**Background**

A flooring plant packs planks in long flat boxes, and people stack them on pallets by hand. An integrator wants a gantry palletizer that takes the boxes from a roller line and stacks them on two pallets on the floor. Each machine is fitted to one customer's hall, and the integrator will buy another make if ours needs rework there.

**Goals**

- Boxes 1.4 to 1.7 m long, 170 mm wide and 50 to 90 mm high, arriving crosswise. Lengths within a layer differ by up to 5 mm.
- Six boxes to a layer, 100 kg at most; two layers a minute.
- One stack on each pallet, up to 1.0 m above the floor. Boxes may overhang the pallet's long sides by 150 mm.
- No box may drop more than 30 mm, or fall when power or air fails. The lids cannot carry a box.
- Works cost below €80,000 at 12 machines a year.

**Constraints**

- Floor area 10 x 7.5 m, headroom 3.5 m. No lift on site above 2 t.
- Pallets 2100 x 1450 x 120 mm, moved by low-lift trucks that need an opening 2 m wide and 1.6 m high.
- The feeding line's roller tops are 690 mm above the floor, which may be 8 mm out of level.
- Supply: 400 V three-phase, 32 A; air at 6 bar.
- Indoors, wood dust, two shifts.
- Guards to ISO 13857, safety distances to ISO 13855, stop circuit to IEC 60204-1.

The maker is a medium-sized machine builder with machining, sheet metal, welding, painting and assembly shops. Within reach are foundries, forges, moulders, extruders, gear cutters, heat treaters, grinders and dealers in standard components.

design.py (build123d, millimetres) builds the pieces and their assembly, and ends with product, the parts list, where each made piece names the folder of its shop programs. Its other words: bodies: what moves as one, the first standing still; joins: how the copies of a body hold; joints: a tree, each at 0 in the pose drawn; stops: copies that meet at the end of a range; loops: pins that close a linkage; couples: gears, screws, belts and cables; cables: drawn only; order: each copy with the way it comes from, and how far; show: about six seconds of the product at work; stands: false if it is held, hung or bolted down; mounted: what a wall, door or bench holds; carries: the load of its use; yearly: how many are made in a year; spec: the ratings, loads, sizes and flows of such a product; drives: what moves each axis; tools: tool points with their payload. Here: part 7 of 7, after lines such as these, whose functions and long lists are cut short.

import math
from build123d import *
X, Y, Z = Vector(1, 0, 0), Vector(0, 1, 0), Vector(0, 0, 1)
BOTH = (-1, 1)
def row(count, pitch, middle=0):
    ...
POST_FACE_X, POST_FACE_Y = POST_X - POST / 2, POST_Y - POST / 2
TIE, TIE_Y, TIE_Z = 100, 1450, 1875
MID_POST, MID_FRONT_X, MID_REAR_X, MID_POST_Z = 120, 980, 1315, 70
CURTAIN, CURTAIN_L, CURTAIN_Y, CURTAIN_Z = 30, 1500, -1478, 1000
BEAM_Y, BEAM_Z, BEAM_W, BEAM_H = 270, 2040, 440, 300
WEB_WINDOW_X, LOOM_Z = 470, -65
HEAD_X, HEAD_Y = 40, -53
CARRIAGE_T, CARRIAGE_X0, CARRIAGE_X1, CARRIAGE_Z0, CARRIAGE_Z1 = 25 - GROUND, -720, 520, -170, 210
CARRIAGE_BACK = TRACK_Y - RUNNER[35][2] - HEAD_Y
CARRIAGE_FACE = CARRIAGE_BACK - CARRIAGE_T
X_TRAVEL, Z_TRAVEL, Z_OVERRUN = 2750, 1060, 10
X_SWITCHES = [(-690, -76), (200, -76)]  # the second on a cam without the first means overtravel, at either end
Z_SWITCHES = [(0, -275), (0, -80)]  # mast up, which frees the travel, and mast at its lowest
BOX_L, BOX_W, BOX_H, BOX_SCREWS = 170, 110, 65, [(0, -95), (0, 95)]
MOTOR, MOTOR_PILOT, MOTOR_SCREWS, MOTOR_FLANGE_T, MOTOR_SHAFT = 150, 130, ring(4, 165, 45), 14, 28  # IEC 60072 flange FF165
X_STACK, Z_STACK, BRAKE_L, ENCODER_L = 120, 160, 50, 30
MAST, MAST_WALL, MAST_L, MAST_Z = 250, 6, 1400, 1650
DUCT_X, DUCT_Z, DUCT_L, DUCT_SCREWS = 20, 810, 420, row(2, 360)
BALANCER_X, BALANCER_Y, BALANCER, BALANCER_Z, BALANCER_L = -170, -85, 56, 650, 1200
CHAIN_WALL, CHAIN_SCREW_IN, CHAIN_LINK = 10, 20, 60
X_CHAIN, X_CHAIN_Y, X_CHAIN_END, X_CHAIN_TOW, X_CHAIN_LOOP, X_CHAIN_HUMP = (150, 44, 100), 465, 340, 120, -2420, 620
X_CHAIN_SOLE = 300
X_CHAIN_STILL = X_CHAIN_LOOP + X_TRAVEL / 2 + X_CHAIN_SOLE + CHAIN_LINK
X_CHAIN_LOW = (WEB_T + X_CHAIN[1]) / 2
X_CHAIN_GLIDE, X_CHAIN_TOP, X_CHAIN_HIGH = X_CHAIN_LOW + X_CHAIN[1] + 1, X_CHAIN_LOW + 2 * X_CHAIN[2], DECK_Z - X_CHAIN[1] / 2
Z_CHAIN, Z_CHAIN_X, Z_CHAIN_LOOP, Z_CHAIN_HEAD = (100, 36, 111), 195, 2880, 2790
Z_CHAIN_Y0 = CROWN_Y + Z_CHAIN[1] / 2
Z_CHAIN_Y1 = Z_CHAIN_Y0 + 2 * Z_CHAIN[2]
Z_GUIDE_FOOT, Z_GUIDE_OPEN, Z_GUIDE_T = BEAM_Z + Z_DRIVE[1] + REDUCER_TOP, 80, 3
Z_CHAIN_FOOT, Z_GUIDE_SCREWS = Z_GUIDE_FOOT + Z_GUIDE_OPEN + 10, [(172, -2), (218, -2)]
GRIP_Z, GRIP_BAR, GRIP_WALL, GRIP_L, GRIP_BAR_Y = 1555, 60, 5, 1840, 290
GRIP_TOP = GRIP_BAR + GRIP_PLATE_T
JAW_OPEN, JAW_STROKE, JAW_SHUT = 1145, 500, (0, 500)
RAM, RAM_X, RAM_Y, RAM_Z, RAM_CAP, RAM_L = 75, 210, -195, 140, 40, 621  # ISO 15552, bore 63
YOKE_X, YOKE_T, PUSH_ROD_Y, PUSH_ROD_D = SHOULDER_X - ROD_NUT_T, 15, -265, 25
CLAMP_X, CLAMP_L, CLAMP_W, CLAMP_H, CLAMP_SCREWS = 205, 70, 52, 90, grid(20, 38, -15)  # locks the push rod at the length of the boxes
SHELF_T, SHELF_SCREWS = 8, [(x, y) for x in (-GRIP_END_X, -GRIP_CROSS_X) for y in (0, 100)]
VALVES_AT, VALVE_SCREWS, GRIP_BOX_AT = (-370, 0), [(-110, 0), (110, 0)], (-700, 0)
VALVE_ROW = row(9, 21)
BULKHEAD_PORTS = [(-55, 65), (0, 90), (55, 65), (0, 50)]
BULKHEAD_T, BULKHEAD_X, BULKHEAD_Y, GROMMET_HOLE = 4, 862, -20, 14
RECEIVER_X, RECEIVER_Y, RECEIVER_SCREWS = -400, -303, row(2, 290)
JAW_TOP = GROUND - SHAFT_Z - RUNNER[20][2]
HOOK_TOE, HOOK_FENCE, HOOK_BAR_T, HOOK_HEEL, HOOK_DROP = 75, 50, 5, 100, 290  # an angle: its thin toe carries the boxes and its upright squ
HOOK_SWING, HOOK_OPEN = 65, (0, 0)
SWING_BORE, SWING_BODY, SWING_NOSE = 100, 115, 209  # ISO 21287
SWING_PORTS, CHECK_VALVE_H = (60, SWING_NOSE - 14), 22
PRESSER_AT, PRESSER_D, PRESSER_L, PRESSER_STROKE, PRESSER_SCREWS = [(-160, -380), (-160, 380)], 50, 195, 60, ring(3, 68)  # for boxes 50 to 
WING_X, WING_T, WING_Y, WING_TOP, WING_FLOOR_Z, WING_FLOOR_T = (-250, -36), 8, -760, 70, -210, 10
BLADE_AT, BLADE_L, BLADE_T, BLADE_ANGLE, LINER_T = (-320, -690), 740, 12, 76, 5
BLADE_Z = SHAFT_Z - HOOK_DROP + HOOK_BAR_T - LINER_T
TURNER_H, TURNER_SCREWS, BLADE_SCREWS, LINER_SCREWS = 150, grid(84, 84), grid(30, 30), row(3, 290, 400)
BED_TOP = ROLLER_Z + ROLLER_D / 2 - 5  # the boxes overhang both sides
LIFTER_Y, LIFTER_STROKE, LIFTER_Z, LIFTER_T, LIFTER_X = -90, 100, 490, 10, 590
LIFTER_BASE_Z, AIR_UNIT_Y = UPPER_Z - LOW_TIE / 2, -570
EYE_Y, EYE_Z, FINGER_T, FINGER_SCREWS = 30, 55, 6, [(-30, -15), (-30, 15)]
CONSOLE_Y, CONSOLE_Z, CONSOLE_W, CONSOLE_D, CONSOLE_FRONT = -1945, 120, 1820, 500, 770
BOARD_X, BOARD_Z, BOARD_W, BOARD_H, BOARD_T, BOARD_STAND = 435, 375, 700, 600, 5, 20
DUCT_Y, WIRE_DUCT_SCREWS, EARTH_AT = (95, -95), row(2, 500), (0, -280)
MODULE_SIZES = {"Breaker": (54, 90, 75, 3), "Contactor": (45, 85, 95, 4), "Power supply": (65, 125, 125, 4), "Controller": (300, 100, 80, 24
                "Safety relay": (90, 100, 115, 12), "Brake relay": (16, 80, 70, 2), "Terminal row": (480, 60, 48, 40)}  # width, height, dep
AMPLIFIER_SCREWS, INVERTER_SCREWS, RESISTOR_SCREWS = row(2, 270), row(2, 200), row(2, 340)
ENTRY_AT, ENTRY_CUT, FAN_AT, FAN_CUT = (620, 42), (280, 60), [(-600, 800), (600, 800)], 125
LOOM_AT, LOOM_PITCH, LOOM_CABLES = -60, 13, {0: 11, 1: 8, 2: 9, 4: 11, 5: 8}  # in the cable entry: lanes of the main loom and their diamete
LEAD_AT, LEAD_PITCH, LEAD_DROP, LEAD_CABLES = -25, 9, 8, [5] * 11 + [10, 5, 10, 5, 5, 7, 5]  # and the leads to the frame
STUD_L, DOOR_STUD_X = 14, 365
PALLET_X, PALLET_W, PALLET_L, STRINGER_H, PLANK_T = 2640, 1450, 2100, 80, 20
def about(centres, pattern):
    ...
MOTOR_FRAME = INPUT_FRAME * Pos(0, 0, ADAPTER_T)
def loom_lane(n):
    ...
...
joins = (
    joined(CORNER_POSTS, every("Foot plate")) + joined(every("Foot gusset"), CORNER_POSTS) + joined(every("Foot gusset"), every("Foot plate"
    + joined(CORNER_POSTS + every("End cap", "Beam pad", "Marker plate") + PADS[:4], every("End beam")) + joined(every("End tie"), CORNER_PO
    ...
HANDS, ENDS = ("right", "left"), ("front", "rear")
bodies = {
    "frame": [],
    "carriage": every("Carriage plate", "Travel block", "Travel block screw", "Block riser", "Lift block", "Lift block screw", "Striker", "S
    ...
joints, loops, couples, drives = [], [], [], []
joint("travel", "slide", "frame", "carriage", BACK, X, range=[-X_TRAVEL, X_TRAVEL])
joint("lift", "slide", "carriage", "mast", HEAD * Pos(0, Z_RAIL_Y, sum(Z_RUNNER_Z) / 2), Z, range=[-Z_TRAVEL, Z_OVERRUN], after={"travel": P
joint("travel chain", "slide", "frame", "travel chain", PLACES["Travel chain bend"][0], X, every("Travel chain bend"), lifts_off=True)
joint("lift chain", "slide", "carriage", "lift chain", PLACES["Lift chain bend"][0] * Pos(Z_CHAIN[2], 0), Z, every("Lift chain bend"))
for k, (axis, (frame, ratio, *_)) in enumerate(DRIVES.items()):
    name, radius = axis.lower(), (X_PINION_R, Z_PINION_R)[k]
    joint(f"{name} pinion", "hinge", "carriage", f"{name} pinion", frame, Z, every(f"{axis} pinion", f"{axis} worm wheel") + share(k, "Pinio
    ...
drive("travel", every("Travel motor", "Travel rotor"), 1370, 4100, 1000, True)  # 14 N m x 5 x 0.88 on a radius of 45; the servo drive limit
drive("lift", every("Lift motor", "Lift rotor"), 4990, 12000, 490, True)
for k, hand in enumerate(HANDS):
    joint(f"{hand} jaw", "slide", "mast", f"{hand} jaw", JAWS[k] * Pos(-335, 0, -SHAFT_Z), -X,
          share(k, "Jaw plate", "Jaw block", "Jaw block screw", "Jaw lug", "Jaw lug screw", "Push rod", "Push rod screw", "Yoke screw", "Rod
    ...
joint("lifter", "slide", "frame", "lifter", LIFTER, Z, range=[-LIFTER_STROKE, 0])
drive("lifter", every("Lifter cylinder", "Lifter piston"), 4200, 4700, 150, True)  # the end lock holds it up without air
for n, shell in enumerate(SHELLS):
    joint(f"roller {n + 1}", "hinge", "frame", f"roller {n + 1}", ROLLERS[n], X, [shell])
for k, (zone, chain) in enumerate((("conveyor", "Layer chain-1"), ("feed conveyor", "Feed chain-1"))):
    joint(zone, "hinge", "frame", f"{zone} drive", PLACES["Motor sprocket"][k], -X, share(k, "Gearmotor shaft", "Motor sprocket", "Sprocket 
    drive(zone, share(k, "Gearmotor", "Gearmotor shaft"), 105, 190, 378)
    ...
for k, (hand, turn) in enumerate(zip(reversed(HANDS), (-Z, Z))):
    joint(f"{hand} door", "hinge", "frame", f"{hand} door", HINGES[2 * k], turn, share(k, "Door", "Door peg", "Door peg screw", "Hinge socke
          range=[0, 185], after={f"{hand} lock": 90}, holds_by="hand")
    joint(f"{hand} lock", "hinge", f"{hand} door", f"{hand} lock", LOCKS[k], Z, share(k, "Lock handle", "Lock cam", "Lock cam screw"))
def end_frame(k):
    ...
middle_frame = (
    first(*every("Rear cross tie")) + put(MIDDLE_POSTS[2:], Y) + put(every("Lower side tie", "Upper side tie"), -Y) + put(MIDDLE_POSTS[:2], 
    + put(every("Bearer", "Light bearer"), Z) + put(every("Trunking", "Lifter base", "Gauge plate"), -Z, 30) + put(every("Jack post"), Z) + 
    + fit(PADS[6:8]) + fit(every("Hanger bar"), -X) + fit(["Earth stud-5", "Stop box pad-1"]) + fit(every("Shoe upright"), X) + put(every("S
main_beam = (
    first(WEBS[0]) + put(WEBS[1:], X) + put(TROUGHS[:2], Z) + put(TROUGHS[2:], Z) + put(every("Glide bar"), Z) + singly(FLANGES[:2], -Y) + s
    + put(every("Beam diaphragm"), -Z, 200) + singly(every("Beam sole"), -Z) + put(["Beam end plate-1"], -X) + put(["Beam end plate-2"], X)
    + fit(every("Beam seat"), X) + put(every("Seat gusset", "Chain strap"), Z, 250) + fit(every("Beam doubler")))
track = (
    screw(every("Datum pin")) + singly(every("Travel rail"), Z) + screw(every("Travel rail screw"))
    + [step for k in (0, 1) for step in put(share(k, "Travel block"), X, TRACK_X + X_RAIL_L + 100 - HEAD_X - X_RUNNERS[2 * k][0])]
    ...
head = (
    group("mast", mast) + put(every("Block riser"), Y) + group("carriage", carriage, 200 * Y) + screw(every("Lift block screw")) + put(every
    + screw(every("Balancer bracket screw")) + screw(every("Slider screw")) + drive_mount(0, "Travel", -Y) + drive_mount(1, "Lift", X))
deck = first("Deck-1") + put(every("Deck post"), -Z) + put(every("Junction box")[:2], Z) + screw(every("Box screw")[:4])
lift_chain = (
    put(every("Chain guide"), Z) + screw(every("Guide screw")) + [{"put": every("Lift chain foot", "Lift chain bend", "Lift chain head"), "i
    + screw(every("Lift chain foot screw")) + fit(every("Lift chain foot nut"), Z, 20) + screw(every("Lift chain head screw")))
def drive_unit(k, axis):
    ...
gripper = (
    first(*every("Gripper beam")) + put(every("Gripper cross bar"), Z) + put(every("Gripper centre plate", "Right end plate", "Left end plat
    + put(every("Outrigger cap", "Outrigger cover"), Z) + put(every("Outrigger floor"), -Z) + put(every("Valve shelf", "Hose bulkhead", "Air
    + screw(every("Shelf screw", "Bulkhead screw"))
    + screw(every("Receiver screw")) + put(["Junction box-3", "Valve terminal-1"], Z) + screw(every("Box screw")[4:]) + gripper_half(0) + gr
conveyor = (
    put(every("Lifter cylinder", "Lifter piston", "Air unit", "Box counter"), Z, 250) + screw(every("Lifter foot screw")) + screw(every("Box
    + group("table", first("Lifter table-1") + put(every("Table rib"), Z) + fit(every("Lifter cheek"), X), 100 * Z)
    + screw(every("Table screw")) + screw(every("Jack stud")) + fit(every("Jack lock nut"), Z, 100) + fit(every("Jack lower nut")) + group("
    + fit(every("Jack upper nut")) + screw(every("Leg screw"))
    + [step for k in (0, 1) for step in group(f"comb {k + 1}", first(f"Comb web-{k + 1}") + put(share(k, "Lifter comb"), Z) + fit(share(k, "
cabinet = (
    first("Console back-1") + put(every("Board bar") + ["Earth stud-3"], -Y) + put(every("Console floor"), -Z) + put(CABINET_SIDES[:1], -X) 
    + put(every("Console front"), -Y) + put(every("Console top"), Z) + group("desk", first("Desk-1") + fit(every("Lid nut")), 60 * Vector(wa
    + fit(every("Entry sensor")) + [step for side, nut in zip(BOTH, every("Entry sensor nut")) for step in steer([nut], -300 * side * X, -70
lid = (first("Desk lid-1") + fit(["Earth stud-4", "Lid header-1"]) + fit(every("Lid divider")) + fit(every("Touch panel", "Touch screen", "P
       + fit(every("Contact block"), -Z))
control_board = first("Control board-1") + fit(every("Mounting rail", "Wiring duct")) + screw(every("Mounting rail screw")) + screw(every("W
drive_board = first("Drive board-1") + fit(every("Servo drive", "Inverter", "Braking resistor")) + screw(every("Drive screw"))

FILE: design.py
def door(k):
    """Cam and pegs go on through the opening of the desk, once the door hangs."""
    leaf = first(f"Door-{k + 1}") + fit([f"Earth stud-{k + 1}"]) + fit(share(k, "Hinge socket"), X) + fit(every("Chart holder")[k:]) + fit(share(k, "Lock plate", "Lock handle")) + screw(share(k, "Lock plate screw"))
    pegs = [step for peg in share(k, "Door peg") for step in steer([peg], 150 * Y, 600 * (1 - 2 * k) * X, 1000 * Z)] + screw(share(k, "Door peg screw"))
    return group(f"door {k + 1}", leaf, 35 * Z, -100 * Y) + steer(share(k, "Lock cam"), 150 * Y, 700 * Z) + steer(share(k, "Lock cam screw"), 150 * Y, 700 * Z) + pegs


console = (
    group("cabinet", cabinet, -300 * Y) + screw(every("Console screw")) + fit(every("Cable entry", "Filter fan", "Outlet filter"), Z, 70) + fit(every("Isolator"), -Z, 200)
    + fit(every("Isolator handle", "Gland"), Z, 20) + screw(every("Isolator screw")) + fit(every("Gland nut"), -Z, 200)
    + group("control board", control_board, -600 * Y) + group("drive board", drive_board, -600 * Y) + screw(every("Board screw", "Earth screw"))
    + door(0) + door(1) + group("lid", lid, 100 * Vector(way_of(LID, Z))) + fit(every("Lid screw")) + put(every("Mains plug"), -Y, 600))


def sensor_slide(k):
    frame, length, _ = SLIDES[k]
    rod, slider, screws = every("Marker rod", "Gauge rod")[k], every("Marker slider", "Gauge slider")[k], every("Rod block screw")
    along, out = Vector(way_of(frame, X)), Vector(way_of(frame, Z))
    unit = first(rod) + fit([slider], X, length) + fit([f"Slider knob-{k + 1}", every("Marker laser", "Slide sensor")[k]]) + screw(share(k, "Slide sensor screw", of=3))
    return (fit([f"Rod block-{k + 1}"]) + screw(screws[2 * k:2 * k + 2]) + group(f"slide {k + 1}", unit, -20 * along, 250 * out)
            + steer([f"Rod block-{k + 4}"], -20 * along, 250 * out) + screw(screws[2 * k + 6:2 * k + 8]))


def pallet_eye(k, name, part):
    unit = first(f"{name}-{k + 1}") + fit([f"{part}-{k + 1}"]) + screw(share(k, f"{part} screw"))
    return group(f"{name} {k + 1}".lower(), unit, 200 * Vector(way_of(PLACES[name][k], X))) + screw(share(k + 2 * (part == "Reflector"), "Finger screw", of=4))


frame_sensors = ([step for k in range(3) for step in sensor_slide(k)]
                 + [step for k in (0, 1) for step in pallet_eye(k, "Sensor finger", "Pallet sensor") + pallet_eye(k, "Reflector finger", "Reflector")])
safety = (
    fit(every("Light curtain", "Entry reflector", "Stop box")) + screw(every("Curtain screw", "Entry reflector screw", "Stop box screw")) + fit(["Stop button-2"])
    + put(every("Tower pole", "Green lamp", "Amber lamp", "Red lamp", "Tower cap"), Z) + screw(every("Tower screw")))
order = (
    group("middle frame", middle_frame) + [step for k in (0, 1) for step in group(f"end frame {k + 1}", end_frame(k), 100 * Z)]
    + [step for k in (0, 1) for step in group(f"tie {k + 1}", first(f"Long tie-{2 * k + 1}") + put([f"Long tie-{2 * k + 2}"], X) + fit(PLATES[k:4:2], -Z) + put(PADS[8 + 2 * k:10 + 2 * k], -Z)
                                              + (put(every("Tower pad"), Z) + put(every("Curtain panel"), -Y)) * (k == 0), 200 * Z if k else -200 * Y)]
    + [step for k in (0, 1) for step in group(f"brace {k + 1}", first(f"Brace-{k + 1}") + fit(PLATES[4 + k:8:2], -Z), -300 * Y)]
    + screw(JOINT_SCREWS) + frame_sensors + conveyor + group("main beam", main_beam, 400 * Z) + screw(every("Seat bolt")) + screw(every("Seat dowel")) + track
    + group("head", head, -400 * Y) + screw(every("Travel block screw")) + drive_unit(0, "Travel") + drive_unit(1, "Lift") + lift_chain
    + group("deck", deck, 250 * Z) + screw(every("Deck post screw")) + screw(every("Chain tow screw"))
    + group("gripper", gripper, -200 * Z) + put(every("Mast screw"), -Z, 500) + safety + console
    + [step for k, (rails, stiles, mesh, angles) in enumerate(GUARD_PARTS)
       for step in group(f"guard {k + 1}", first(mesh) + fit(rails, Y) + fit(stiles, Y) + fit(angles), 250 * Vector(way_of(place_of(mesh), -Z)))]
    + screw(every("Guard screw")) + put(every("Pallet"), -Y, 2800))

# ---------------------------------------------------------------- cables and hoses

POWER, SIGNAL, WIRE, EARTH, AIR, BAND = "#c86414 rubber", "#2c6c3c rubber", "black rubber", "#78a020 rubber", "#2864b4 plastic", CHAIN_GREY


def cable(d, finish, *legs, bend=None):
    """Each leg is a body and the corners that are clipped to it; between two legs the cable hangs free."""
    through = []
    for body, *corners in legs:
        corners = [Vector(c) for k, c in enumerate(corners) if not k or (Vector(c) - Vector(corners[k - 1])).length > 0.01]
        ways = [(b - a).normalized() for a, b in zip(corners, corners[1:])]
        points = [(corners[0], ways[0])]
        for corner, before, after in zip(corners[1:], ways, ways[1:]):
            reach = (bend or 3.2 * d) * math.tan(math.radians(before.get_angle(after)) / 2)
            points += [(corner - before * reach, before), (corner + after * reach, after)]
        for point, way in points + [(corners[-1], ways[-1])]:
            if not through or (point - Vector(through[-1][1])).length > 0.5:
                through.append([body, [round(v, 1) for v in point], [round(v, 3) + 0.0 for v in way]])
    return {"d": d, "finish": finish, "through": through}


def beside(legs, shift):
    """The same way for one cable of a loom, which starts this far off its middle."""
    moved = []
    for body, *corners in legs:
        corners = [Vector(c) for c in corners]
        ways = [(b - a).normalized() for a, b in zip(corners, corners[1:])]
        leg = [body]
        for corner, before, after in zip(corners, ways[:1] + ways, ways + ways[-1:]):
            mitre = shift - before * (shift.dot(before + after) / before.dot(before + after))
            shift = mitre - after * mitre.dot(after)
            leg.append(corner + mitre)
        moved.append(leg)
    return moved


def walk(start, *steps):
    """Corners from a start; each step names the coordinates that change, as "x", 120 or "yz", 40, 75."""
    corners, steps = [Vector(start)], list(steps)
    while steps:
        place = dict(zip("xyz", corners[-1]))
        place.update({axis: steps.pop(0) for axis in steps.pop(0)})
        corners.append(Vector(*place.values()))
    return corners


def on(frame, corners):
    return [(frame * Pos(corner)).position for corner in corners]


def terminal(copy, up, along=0):
    """On the upper or lower face of a unit in the console."""
    name = copy.rpartition("-")[0]
    screws = {"Servo drive": AMPLIFIER_SCREWS, "Inverter": INVERTER_SCREWS, "Braking resistor": RESISTOR_SCREWS}
    high = screws[name][1] - 12 if name in screws else MODULE_SIZES[name][1] / 2
    return Vector(spot(place_of(copy), along, up * high, 95 if name in ("Servo drive", "Inverter") else 26))


def wire(a, b, lane, d=4):
    """Between two terminals, along a duct or over the units."""
    level = CONSOLE_Z + BOARD_Z + lane
    return cable(d, WIRE, ("frame", *walk(a, "z", level, "x", b.X, "y", b.Y, "z", b.Z)))


def led_out(start, lane, x, z):
    """From a lower terminal to the cable entry in the back of the console."""
    return walk(start, "z", UNDER_Z, "y", lane, "z", z, "x", x, "y", BEHIND_Y)


OVER, UPPER_DUCT, LOWER_DUCT, UNDER_Z = 280, DUCT_Y[0], DUCT_Y[1], CONSOLE_Z + 125
ENTRY_X, ENTRY_Z, BEHIND_Y = ENTRY_AT[0], CONSOLE_Z + ENTRY_AT[1], CONSOLE_Y + CONSOLE_D + 60
STUDS = [Vector(spot(place, 0, 0, STUD_L)) for place in PLACES["Earth stud"]]
SWITCH_AT, MAINS_AT = (Vector(spot(frame, 0, 0, 0)) for frame in (ISOLATOR, *PLACES["Gland"]))
DESK_UNITS = [(place, -55, -70, WIRE) for place in PLACES["Contact block"]] + [(PLACES["Touch panel"][0], -45, -60, WIRE), (PLACES["Earth stud"][3], STUD_L, STUD_L + 15, EARTH)]
console_wiring = (

    [cable(14, WIRE, ("frame", *walk(spot(PLACES["Mains plug"][0], 0, 0, 0), "x", 1010, "z", MAINS_AT.Z, "x", 740, "y", SWITCH_AT.Y, "z", SWITCH_AT.Z, "x", SWITCH_AT.X - 82)))]
    + [cable(6, WIRE, ("frame", *walk(SWITCH_AT + (-20 - 15 * n, 0, 38), "z", CONSOLE_Z + BOARD_Z + OVER + 50, "y", -1720 + 8 * n, "x", (t := terminal(copy, 1)).X, "y", t.Y, "z", t.Z)))
       for n, copy in enumerate(("Contactor-2", "Breaker-1"))]
    + [cable(6, WIRE, ("frame", *walk(terminal(f"Breaker-{n + 2}", -1), "z", CONSOLE_Z + BOARD_Z + UPPER_DUCT + 7 * (n - 1), "x", -40 - 12 * n, "z", CONSOLE_Z + BOARD_Z + OVER + 7 * n,
                                      "x", (t := terminal(copy, 1, -20)).X, "y", t.Y, "z", t.Z))) for n, copy in enumerate(every("Servo drive") + ["Inverter-1"])]
    + [wire(terminal(a, up, k), terminal(b, down, n), lane, d) for a, up, k, b, down, n, lane, d in (
        ("Contactor-2", -1, -12, "Contactor-1", -1, -8, UPPER_DUCT + 18, 6), ("Contactor-1", 1, 0, "Breaker-4", 1, 12, OVER - 10, 6), ("Breaker-4", 1, -8, "Breaker-3", 1, 8, OVER - 10, 6),
        ("Breaker-3", 1, -8, "Breaker-2", 1, 8, OVER - 10, 6), ("Breaker-1", -1, 0, "Power supply-1", -1, -22, UPPER_DUCT + 13, 4),
        ("Servo drive-1", 1, 20, "Servo drive-2", 1, -40, OVER - 60, 5), ("Servo drive-2", 1, 20, "Braking resistor-1", 1, 15, OVER - 33, 5),
        ("Power supply-1", -1, 0, "Controller-1", 1, -80, UPPER_DUCT - 13, 4), ("Power supply-1", -1, 8, "Safety relay-1", 1, 15, UPPER_DUCT - 8, 4),
        ("Power supply-1", -1, 25, "Terminal row-1", 1, 190, LOWER_DUCT + 14, 4), ("Safety relay-1", 1, -15, "Contactor-1", -1, 15, UPPER_DUCT, 3), ("Safety relay-1", 1, 0, "Contactor-2", -1, 0, UPPER_DUCT + 4, 3),
        ("Safety relay-1", 1, 38, "Brake relay-1", 1, 0, UPPER_DUCT - 4, 3), ("Safety relay-1", 1, 30, "Brake relay-2", 1, 0, UPPER_DUCT + 8, 3),
        ("Safety relay-1", -1, 38, "Servo drive-1", -1, 35, LOWER_DUCT + 3, 3), ("Safety relay-1", -1, 30, "Servo drive-2", -1, 35, LOWER_DUCT - 1, 3),
        ("Safety relay-1", -1, 22, "Inverter-1", -1, 0, LOWER_DUCT - 10, 3), ("Safety relay-1", -1, 14, "Inverter-2", -1, 0, LOWER_DUCT - 16, 3),
        ("Safety relay-1", -1, -25, "Terminal row-1", 1, 145, LOWER_DUCT + 11, 4), ("Safety relay-1", -1, -35, "Terminal row-1", 1, 130, LOWER_DUCT + 2, 4),
        ("Controller-1", 1, 130, "Safety relay-1", 1, -35, UPPER_DUCT - 4, 3), ("Inverter-1", 1, 20, "Inverter-2", 1, -20, OVER - 100, 6), ("Inverter-1", -1, 35, "Inverter-2", -1, -30, LOWER_DUCT + 15, 4),
        ("Controller-1", -1, -60, "Terminal row-1", 1, -50, LOWER_DUCT, 6), ("Safety relay-1", -1, -15, "Terminal row-1", 1, 160, LOWER_DUCT + 7, 4),
        ("Brake relay-1", -1, 0, "Servo drive-1", -1, -45, LOWER_DUCT - 4, 3), ("Brake relay-2", -1, 0, "Servo drive-2", -1, -45, LOWER_DUCT - 8, 3),
        ("Controller-1", -1, 130, "Servo drive-1", -1, -36, LOWER_DUCT - 13, 4), ("Servo drive-1", -1, 45, "Servo drive-2", -1, -36, LOWER_DUCT - 20, 4), ("Servo drive-2", -1, 45, "Inverter-1", -1, -30, LOWER_DUCT - 20, 4))]
    + [cable(5, finish, ("frame", spot(place, 0, 0, end), *walk(spot(place, 0, 0, clear), "z", CONSOLE_Z + 730, "y", -1860 + 6 * n, "z", UNDER_Z - 8,
                                                                "x", (t := terminal("Terminal row-1", -1, -200 + 12 * n)).X, "y", t.Y, "z", t.Z))) for n, (place, end, clear, finish) in enumerate(DESK_UNITS)]
    + [cable(4, EARTH, ("frame", *walk(terminal("Terminal row-1", -1, 20 * n), "z", (t := Vector(spot(place, 0, 3, 4.5))).Z, "x", t.X, "y", t.Y))) for n, place in enumerate(PLACES["Earth screw"])]
    + [cable(5, EARTH, ("frame", *walk(SWITCH_AT + (-40, 0, -38), "z", CONSOLE_Z + 15, "x", (t := terminal("Terminal row-1", -1, 40)).X, "y", t.Y, "z", t.Z))),
       cable(4, EARTH, ("frame", *walk(terminal("Terminal row-1", -1, -20), "z", UNDER_Z - 50, "x", STUDS[2].X, "z", STUDS[2].Z, "y", STUDS[2].Y)))]
    + [cable(4, EARTH, ("frame", *walk(terminal("Terminal row-1", -1, -60 + 20 * k), "z", CONSOLE_Z + 70, "y", CONSOLE_Y + 60, "x", stud.X, "z", CONSOLE_Z + 170)),
             (f"{hand} door", stud + 30 * Y, stud)) for k, (hand, stud) in enumerate(zip(reversed(HANDS), STUDS))]
    + [cable(4, WIRE, ("frame", *walk(spot(eye, 0, 0, -30), "x", side * 830, "z", UNDER_Z - 22, "x", (t := terminal("Terminal row-1", -1, -90 + 8 * side)).X, "y", t.Y, "z", t.Z)))
       for side, eye in zip(BOTH, ENTRY_EYES)]
    + [cable(4, WIRE, ("frame", *walk(spot(PLACES["Filter fan"][0], 0, -56, -60), "y", -1545, "z", CONSOLE_Z + BOARD_Z + OVER + 25, "x", -760, "z", UNDER_Z, "x", (t := terminal("Terminal row-1", -1, -220)).X, "y", t.Y, "z", t.Z)))])

# The main loom: along the frame, inside the beam, up through its web and round the travel chain
CHAIN_Z = [BEAM_Z + z for z in (X_CHAIN_LOW, X_CHAIN_TOP, X_CHAIN_GLIDE, X_CHAIN_HIGH)]
HALF_TURN = [(math.sin(a) / math.cos(math.radians(15)), math.cos(a) / math.cos(math.radians(15))) for a in map(math.radians, range(15, 180, 30))]
ROUND_BEND = [(X_CHAIN_LOOP + x, X_CHAIN_Y, z) for x, z in [(X_CHAIN_SOLE, CHAIN_Z[0])] + [(-X_CHAIN[2] * s, CHAIN_Z[0] + X_CHAIN[2] * (1 - c)) for s, c in HALF_TURN]
              + [(160, CHAIN_Z[1]), (X_CHAIN_HUMP - 100, CHAIN_Z[2]), (X_CHAIN_HUMP, CHAIN_Z[2])]]
LOOM = [("frame", *walk((ENTRY_X + LOOM_AT, BEHIND_Y, ENTRY_Z), "y", -1280, "x", 920, "y", 1280, "z", 262, "y", 1550, "x", MID_REAR_X, "z", TIE_Z, "x", 4070, "z", 1785, "y", X_CHAIN_Y,
                        "x", 3890, "z", BEAM_Z + LOOM_Z, "x", WEB_WINDOW_X, "z", CHAIN_Z[0], "x", X_CHAIN_STILL)),
        ("travel chain", *ROUND_BEND), ("carriage", *walk((X_CHAIN_TOW - 2 * CHAIN_LINK, X_CHAIN_Y, CHAIN_Z[3]), "x", X_CHAIN_TOW))]
DECK_BOX, SWITCH_BOX, GRIP_BOX = (Vector(spot(place, 0, 0, BOX_H / 2)) for place in PLACES["Junction box"])
UP_LIFT = [("carriage", *walk((HEAD_X + 330, HEAD_Y + Z_CHAIN_Y1, Z_GUIDE_FOOT + 38), "x", HEAD_X + Z_CHAIN_X, "z", Z_CHAIN_FOOT + CHAIN_LINK)),
           ("lift chain", *on(PLACES["Lift chain bend"][0], [(Z_CHAIN[2] * c, 0, Z_CHAIN[2] * s) for s, c in [(-0.5, 1)] + HALF_TURN + [(0, -1)]])),
           ("mast", *on(AXIS, walk((Z_CHAIN_X, Z_CHAIN_Y0, Z_CHAIN_HEAD + CHAIN_LINK), "z", Z_CHAIN_HEAD)))]
HOSE_Z, FRONT_LANE, REAR_LANE, VALVES_TOP = 205, -235, 135, GRIP_TOP + SHELF_T + 68


def to_socket(axis, encoder, n):
    """From under the deck over the carriage plate to a socket at the back of a motor."""
    frame, _, stack, *_ = DRIVES[axis]
    socket = Vector(spot(frame * MOTOR_FRAME, 0, *((75, stack + BRAKE_L + 13) if encoder else (MOTOR / 2 + 30, stack - 20))))
    if axis == "Travel":
        return ["x", 180 + 14 * n, "y", 250 + 14 * encoder, "x", socket.X - 90 * encoder] + ["z", socket.Z, "x", socket.X] * encoder + ["yz", 190, socket.Z] * (not encoder) + ["y", socket.Y]
    return ["x", socket.X, "y", 100 + 14 * encoder, "z", socket.Z, "y", socket.Y]


def down_mast(legs, shift, lane, *ending):
    """Round the lift chain, through the duct and behind the mast cover to the gripper."""
    *lifted, (_, top, foot) = beside(UP_LIFT, shift * Z)
    down = walk(top, "z", Z_CHAIN_HEAD - 45, "xy", HEAD_X + DUCT_X + math.copysign(11, shift), HEAD_Y - MAST / 2 - 8.5, "z", GRIP_Z + HOSE_Z + lane, *ending)
    return [*legs[:-1], [*legs[-1], *walk(legs[-1][-1], "z", lifted[0][1].Z), *lifted[0][2:]], lifted[1], ["mast", *down]]


def loom_cable(n, start, *ending):
    (_, mouth, *along), bend, (_, *tow) = beside(LOOM, loom_lane(n))
    lead = led_out(start, -1700 - 14 * n, mouth.X, mouth.Z) if start.Y < BEHIND_Y else walk(start, "x", 300, "z", mouth.Z, "x", along[1].X)
    return [["frame", *lead, *along[2 * (start.Y > BEHIND_Y):]], bend, ["carriage", tow[0], *walk(tow[1], *ending)]]


AIR_UNIT, VALVES = Vector(0, AIR_UNIT_Y, LIFTER_BASE_Z + 50), Vector(spot(SHELF, *VALVES_AT, 14))
RISER_X, RISER_Y = HEAD_X + 360, HEAD_Y + Z_CHAIN_Y1
carriage_cables = (
    [cable(LOOM_CABLES[n], finish, *loom_cable(n, terminal(f"Servo drive-{k + 1}", -1, 20 * encoder), *to_socket(axis, encoder, n)))
     for k, axis in enumerate(DRIVES) for encoder, finish in enumerate((POWER, SIGNAL)) for n in [(0, 1, 4, 5)[2 * k + encoder]]]
    + [cable(LOOM_CABLES[2], WIRE, *loom_cable(2, terminal("Terminal row-1", -1, 220), "x", HEAD_X + 440, "y", DECK_BOX.Y, "z", DECK_BOX.Z + 15, "x", DECK_BOX.X + BOX_W / 2)),
       cable(12, AIR, *down_mast(loom_cable(3, AIR_UNIT + (60, 0, 0), "x", 240, "y", 90, "x", RISER_X, "y", RISER_Y), 8, 0,
                                 "y", HEAD_Y - 215, "x", VALVES.X, "y", HEAD_Y - 135, "z", VALVES.Z, "y", HEAD_Y - 60)),
       cable(9, WIRE, *down_mast([["carriage", *walk(SWITCH_BOX + (15, -BOX_L / 2, 0), "y", RISER_Y)]], -8, 15,
                                 "y", HEAD_Y - 200, "x", GRIP_BOX.X - 100, "y", GRIP_BOX.Y, "z", GRIP_BOX.Z, "x", GRIP_BOX.X - BOX_W / 2)),
       cable(9, WIRE, ("carriage", *walk(DECK_BOX + (BOX_W / 2, -50, 0), "x", SWITCH_BOX.X + 30, "y", SWITCH_BOX.Y + BOX_L / 2)))]
    + [cable(4, WIRE, ("carriage", *walk(DECK_BOX + (-BOX_W / 2, -60 - 5 * n, 0), "x", 170 - 5 * n, "y", HEAD_Y + CARRIAGE_BACK + 12, "z", BEAM_Z + CARRIAGE_Z1 + 20 + 5 * n,
                                         "x", HEAD_X + down, "z", BEAM_Z + z, "x", HEAD_X + x + 20))) for n, ((x, z), down) in enumerate(zip(X_SWITCHES, (-480, 300)))]
    + [cable(4, WIRE, ("carriage", *walk(DECK_BOX + (-BOX_W / 2, -40 - 5 * n, 0), "x", 145 - 5 * n, "y", HEAD_Y + CARRIAGE_BACK, "z", BEAM_Z + CARRIAGE_Z1 + 45, "y", HEAD_Y + CARRIAGE_FACE - 15,
                                         "x", HEAD_X + 47 + 5 * n, "z", BEAM_Z + z, "x", HEAD_X + x + 20))) for n, (x, z) in enumerate(Z_SWITCHES)])
chain_bands = (
    [cable(26, BAND, *[(body, *walk((x, X_CHAIN_Y + k * 62, z), "x", x + way * 5)) for body, x, z, way in ends]) for k in BOTH for ends in (
        (("frame", X_CHAIN_STILL, CHAIN_Z[0], -1), ("travel chain", X_CHAIN_LOOP + X_CHAIN_SOLE + 5, CHAIN_Z[0], -1)),
        (("travel chain", X_CHAIN_LOOP + X_CHAIN_HUMP, CHAIN_Z[2], 1), ("carriage", X_CHAIN_TOW - 2 * CHAIN_LINK - 5, CHAIN_Z[3], 1)))]
    + [cable(24, BAND, *[(body, *on(AXIS, walk((Z_CHAIN_X + k * 38, y, z), "z", z + way * 5))) for body, z in ends]) for k in BOTH for y, way, ends in (
        (Z_CHAIN_Y1, 1, (("carriage", Z_CHAIN_FOOT + CHAIN_LINK), ("lift chain", Z_CHAIN_LOOP - CHAIN_LINK - 5))),
        (Z_CHAIN_Y0, -1, (("lift chain", Z_CHAIN_LOOP), ("mast", Z_CHAIN_HEAD + CHAIN_LINK + 5))))])


def from_valves(n, half, corners, d=6):
    """Over the gripper to the corners, which are given on one half of it. Hoses start on the valves, leads on the junction box."""
    corners, hose = on(HALVES[half], corners), d == 6
    start = Vector(VALVES.X + VALVE_ROW[n % 8], HEAD_Y + (-40, 40, 0)[n // 8], GRIP_Z + VALVES_TOP) if hose else GRIP_BOX + (-40 + 10 * n, 55, BOX_H / 2)
    lane = HEAD_Y + (REAR_LANE + 7 * (n % 8) if corners[0].X < -150 and corners[0].Y > HEAD_Y - 100 else FRONT_LANE - 7 * (n % 8) - 4 * (n // 8))
    return ["mast", *walk(start, "z", corners[0].Z, "y", lane, "x", corners[0].X), *corners]


def gripper_hoses(k):
    jaw, barrel, first_valve = f"{HANDS[k]} jaw", f"{HANDS[k]} barrel", 8 * k
    ram_top, turner_top = RAM_Z + RAM / 2, WING_FLOOR_Z + WING_FLOOR_T + TURNER_H
    drop = lambda x, y, z, n: walk((x, y, HOSE_Z + 7 * (n % 3)), "z", z)
    out = lambda n, y, z: walk((800 - 8 * n, y, HOSE_Z + 7 * n), "z", z, "x", 950 + 8 * n, "y", -400 - 8 * n, "x", 850, "z", 230)
    ports = about([(BULKHEAD_Y, GRIP_TOP)], BULKHEAD_PORTS)
    under = lambda n, x: [jaw, *on(JAWS[k], walk((-45, -548 - 8 * n, 230), "z", 10 - 8 * n, "x", x, "y", -130))]
    port = lambda x, proud=0: [barrel, *on(BARRELS[k], walk((x, -92, 0), "y", -SWING_BODY / 2 - proud))]
    (x, y), (_, far) = PRESSER_AT
    return ([cable(6, AIR, from_valves(first_valve + n, k, drop(x0, RAM_Y, ram_top, n))) for n, x0 in enumerate((RAM_X + RAM_CAP / 2, RAM_X + RAM_L - RAM_CAP / 2))]
            + [cable(6, AIR, from_valves(first_valve + 2 + n, k, drop(BLADE_AT[0] + 20 * n - 10, BLADE_AT[1], turner_top, n))) for n in (0, 1)]
            + [cable(6, AIR, from_valves(first_valve + 4 + n, k, out(n, *ports[n])), under(n, x0), port(x1, CHECK_VALVE_H)) for n, (x0, x1) in enumerate(zip((-240, -115), SWING_PORTS))]
            + [cable(6, AIR, from_valves(first_valve + 6, k, out(2, *ports[2])), [jaw, *on(JAWS[k], walk((-45, -500, 230), "z", JAW_TOP + 62, "xy", x, y, "z", JAW_TOP + 22))]),
               cable(6, AIR, [jaw, *on(JAWS[k], walk((x, y + PRESSER_D / 2, 20), "y", far - PRESSER_D / 2))]),
               cable(6, AIR, from_valves(16 + k, k, drop(CLAMP_X + 20, PUSH_ROD_Y, GRIP_TOP + CLAMP_H, 2))),
               cable(4, WIRE, from_valves(3 * k, k, drop(RAM_X + RAM_L / 2, RAM_Y, ram_top - 1.5, 2), 4)),
               cable(4, WIRE, from_valves(3 * k + 1, k, drop(BLADE_AT[0] - 30, BLADE_AT[1], turner_top, 2), 4)),
               cable(4, WIRE, from_valves(3 * k + 2, k, out(3, *ports[3]), 4), under(2, -210), port(110))])


RECEIVER_TOP = Vector(RECEIVER_X, RECEIVER_Y - 20, GRIP_BAR + 90)
gripper_cables = gripper_hoses(0) + gripper_hoses(1) + [
    cable(6, AIR, from_valves(7, 0, walk(RECEIVER_TOP + (0, 0, HOSE_Z - RECEIVER_TOP.Z), "z", RECEIVER_TOP.Z))),
    cable(8, AIR, ("mast", *on(GRIP, walk(RECEIVER_TOP + (60, 0, 0), "z", HOSE_Z + 25, "x", -MAST / 2 - 8.5, "y", BALANCER_Y, "z", MAST_Z - GRIP_Z + BALANCER_Z + BALANCER_L / 2)))),  # to the upper cap, which lifts the mast
    cable(6, WIRE, ("mast", *walk(GRIP_BOX + (BOX_W / 2, 0, -18), "x", VALVES.X - 100)))]


def frame_cable(n, *steps, source=None, finish=WIRE):
    start, x, z = terminal(*source) if source else terminal("Terminal row-1", -1, 200 - 10 * n), ENTRY_X + LEAD_AT + LEAD_PITCH * n, ENTRY_Z - LEAD_DROP
    return cable(LEAD_CABLES[n], finish, ("frame", *led_out(start, -1600 - 7 * n, x, z)[:-1], *walk((x, BEHIND_Y + 6 * n, z), *steps)))


def lead_at(copy, up=1):
    """Where the lead enters a block sensor."""
    return Vector(spot(place_of(copy), 0, 13 * up, 15))


def overhead(side, n):
    """Up behind a front middle post and out along the long tie."""
    return ["x", side * (MID_FRONT_X - 55 + 7 * n), "z", TIE_Z - 100 - 10 * n, "x", side * (MID_FRONT_X + 200), "z", TIE_Z - 10 * n, "x", side * (POST_FACE_X - 60 - 10 * n)]


def along_floor(y, x):
    return ["y", -1200, "z", 5, "y", y, "x", x]


CURTAIN_BACK, CURTAIN_ENDS = CURTAIN_Y + CURTAIN / 2, row(2, CURTAIN_L - 160, CURTAIN_Z)
PALLET_EYES, MARKS, (GAUGE_EYE,) = ([lead_at(copy) for copy in every(name)] for name in ("Pallet sensor", "Marker laser", "Slide sensor"))
MOTOR_BOXES = [Vector(spot(frame, -255, -95, -50)) for frame in GEARMOTORS]
frame_cables = (
    [frame_cable(k, "z", CURTAIN_ENDS[0], "x", side * (MID_FRONT_X + (MID_POST + CURTAIN) / 2), "y", CURTAIN_BACK) for k, side in enumerate(BOTH)]
    + [frame_cable(2 + k, *overhead(side, 0), "z", CURTAIN_ENDS[1], "x", side * (POST_FACE_X - CURTAIN / 2), "y", CURTAIN_BACK) for k, side in enumerate(BOTH)]
    + [frame_cable(4 + k, *overhead(side, 1), "y", MARKS[k].Y, "z", MARKS[k].Z, "x", MARKS[k].X) for k, side in enumerate(BOTH)]
    + [frame_cable(6 + k, "z", 90, "x", side * (MID_FRONT_X - 20), "y", EYE_Y - 80, "x", PALLET_EYES[k].X, "y", EYE_Y, "z", PALLET_EYES[k].Z) for k, side in enumerate(BOTH)]
    + [frame_cable(8, "z", 100, "x", 925, "y", GAUGE_EYE.Y + 60, "z", 250, "x", GAUGE_EYE.X, "z", GAUGE_EYE.Z, "y", GAUGE_EYE.Y),
       frame_cable(9, "y", -900, "z", BED_TOP + 62, "x", 0, "y", (eye := Vector(spot(place_of("Arrival sensor-1"), 0, 13, -15))).Y, "z", eye.Z),
       frame_cable(10, "y", -920, "z", AIR_UNIT.Z + 115, "x", 30, "y", AIR_UNIT.Y, "z", AIR_UNIT.Z + 85),
       *[frame_cable(11 + 2 * k, *along_floor(box.Y, box.X), "z", box.Z, source=(f"Inverter-{k + 1}", -1, 20), finish=POWER) for k, box in enumerate(MOTOR_BOXES)],
       frame_cable(12, "z", STUDS[4].Z, "x", STUDS[4].X - 50, "y", STUDS[4].Y, "x", STUDS[4].X, finish=EARTH),
       frame_cable(14, *along_floor(TIE_Y - 70, 0), "z", (eye := lead_at("Box counter-1", -1)).Z, "y", eye.Y),
       frame_cable(15, *along_floor(TIE_Y + 250, -MID_REAR_X), "z", 300, "y", (box := Vector(spot(STOP_BOX, 0, 34, 27))).Y, "z", box.Z),
       frame_cable(16, "x", 910, "y", -TIE_Y + 68, "z", TIE_Z - 130, "x", 820, "z", TIE_Z + TIE / 2 + 40, "x", 0, "y", -TIE_Y + 22),
       frame_cable(17, *along_floor(LIFTER_Y + 60, 100), "z", LIFTER_BASE_Z - 95, "x", 56)]
    + [cable(10, AIR, ("frame", *walk(AIR_UNIT + (60, 20 * k, 0), "x", 125 + 12 * n, "y", -480 + 12 * n, "z", LIFTER_BASE_Z - 40 - 110 * n, "y", LIFTER_Y, "x", 56))) for n, k in enumerate(BOTH)])

#   400 V 3~ 32 A   mains plug, main switch, two contactors in series, then a 16 A breaker for each servo drive and one for both inverters
#   560 V DC        links both servo drives; the second switches the braking resistor
#   24 V 10 A       power supply, on its own breaker ahead of the contactors: controller, safety relay, touch panel, fan, tower and sensors, and through the safety relay brakes and valves, 7.5 A in all
#   earth           from the main switch to the terminal row, and from there to cabinet, lid, both doors, both boards and the frame; each motor is earthed through its cable
#   air, 6 bar      inlet of the air unit; without air the end locks hold the hooks and the raised lifter, and the rod clamps hold the jaws
#   air, 5 bar      the receiver's regulator fills and relieves the counterbalance; the pads and the closing jaws get 1.5 bar
# Stop circuit, category 0 (IEC 60204-1); the controller only reads its state
#   inputs          left curtain, right curtain, stop button on the desk, stop button at the infeed: each on a two-channel input of its own, 5 mm leads
#   outputs         safe torque off of both servo drives and both inverters; both brake relays; both contactors; the dump valve and the coil supply of the valve terminal
#   restart         by a button on the desk, once the force-guided contacts of brake relays and contactors have reported open
# Loads and inputs
#   travel motor 5 A (15 peak), its brake 1 A   servo drive 1, whose brake output is in series with brake relay 1; 4 x 1.5 + 2 x 1 mm2, main loom
#   lift motor 7 A (17 peak), its brake 1 A     servo drive 2, whose brake output is in series with brake relay 2; 4 x 1.5 + 2 x 1 mm2, main loom
#   both encoders                               their servo drives, shielded pairs, main loom
#   two geared motors, 2 A each                 inverters 1 and 2, 4 x 1.5 mm2, along the floor; the layer zone runs the faster, which parts the boxes for the counter
#   four limit switches                         remote inputs on the deck; 24 V, coil supply and bus in one cable of the main loom
#   valve terminal, cylinder sensors            remote I/O on the gripper; 24 V, coil supply and bus through the lift chain
#   pallet, entry, gauge and arrival sensors    controller inputs on the terminal row, 4 and 5 mm leads; the box counter and the lifter's two reed switches likewise
#   marker lasers, air unit, tower, fan         controller outputs on the terminal row
#   buttons, touch panel                        controller inputs and bus, on the terminal row
cables = console_wiring + carriage_cables + chain_bands + gripper_cables + frame_cables

# One cycle: six boxes run in, are lifted off the rollers, squared and gripped, and let down on the right-hand pallet from 25 above it.
# The pads hold them while the blades swing out, and the right pads go on holding while the left jaw draws back
PICK, SET_DOWN, BOX_LENGTH = -425, -1055, 1400
GRIP_STROKE = JAW_OPEN - HOOK_HEEL - HOOK_BAR_T - BOX_LENGTH / 2
JAWS_OPEN, JAWS_CLOSED = ({f"{hand} jaw": stroke - shut for hand, shut in zip(HANDS, JAW_SHUT)} for stroke in (0, GRIP_STROKE))
HOOKS_OUT = {f"{hand} hook": HOOK_SWING - opened for hand, opened in zip(HANDS, HOOK_OPEN)}
BLADES_IN, BLADES_OUT = ({f"{end} blade": swing for end in ENDS} for swing in (0, BLADE_ANGLE))
PADS_DOWN = {f"pad {n + 1}": PRESSER_STROKE for n in range(len(PRESSERS))}
LET_GO = [{f"{hand} jaw": -JAW_SHUT[k], f"pad {2 * k + 1}": 0, f"pad {2 * k + 2}": 0} for k, hand in enumerate(HANDS)]
show = [{"move": {"lifter": -LIFTER_STROKE, "travel": -HEAD_X, **JAWS_OPEN, **BLADES_OUT}, "seconds": 0.7},
        {"move": {"conveyor": 220, "feed conveyor": 180}, "seconds": 0.6, "steady": True},
        {"move": {"lifter": 0, "lift": PICK}, "seconds": 1},
        {"move": {**JAWS_CLOSED, **BLADES_IN}, "seconds": 0.7},
        {"move": {"lift": 0, **PADS_DOWN}, "seconds": 0.9},
        {"move": {"travel": PALLET_X - HEAD_X}, "seconds": 1.8},
        {"move": {"lift": SET_DOWN}, "seconds": 1.4},
        {"move": BLADES_OUT, "seconds": 0.4},
        {"move": LET_GO[1], "seconds": 0.5},
        {"move": LET_GO[0], "seconds": 0.5},
        {"move": {"lift": 0, **HOOKS_OUT}, "seconds": 1.4}]

product = {
    "name": "Gantry palletizer for boxed flooring",
    "yearly": 12,
    "pieces": PIECES,
    "bodies": bodies,
    "joins": joins,
    "joints": joints,
    "stops": [{"joint": "travel", "at": k * X_TRAVEL, "between": [f"Striker-{n}", f"Buffer-{n}"]} for n, k in enumerate(BOTH, 1)]
    + [{"joint": "lift", "at": end, "between": [f"Stop lug-{n}", f"Bumper-{n}"]} for n, end in enumerate((Z_OVERRUN, -Z_TRAVEL), 1)],
    "loops": loops,
    "couples": couples,
    "drives": drives,
    "tools": [{"on": "Gripper centre plate-1", "at": spot(GRIP, 0, 0, BLADE_Z + LINER_T), "payload_kg": 100}],
    "cables": cables,
    "order": order,
    "show": show,
    "carries": [{"on": every("Hook bar"), "newtons": 1000}, {"on": SHELLS[3:12], "newtons": 1000}],
    "stands": False,
    "mounted": every("Foot plate", "Shoe plate", "Levelling foot", "Pallet"),  # the plates are anchored; feet and pallets only stand on the floor
    "spec": {"size": [8980, 6500, None], "grams": 4600000, "volts": 400, "watts": 8000},
}
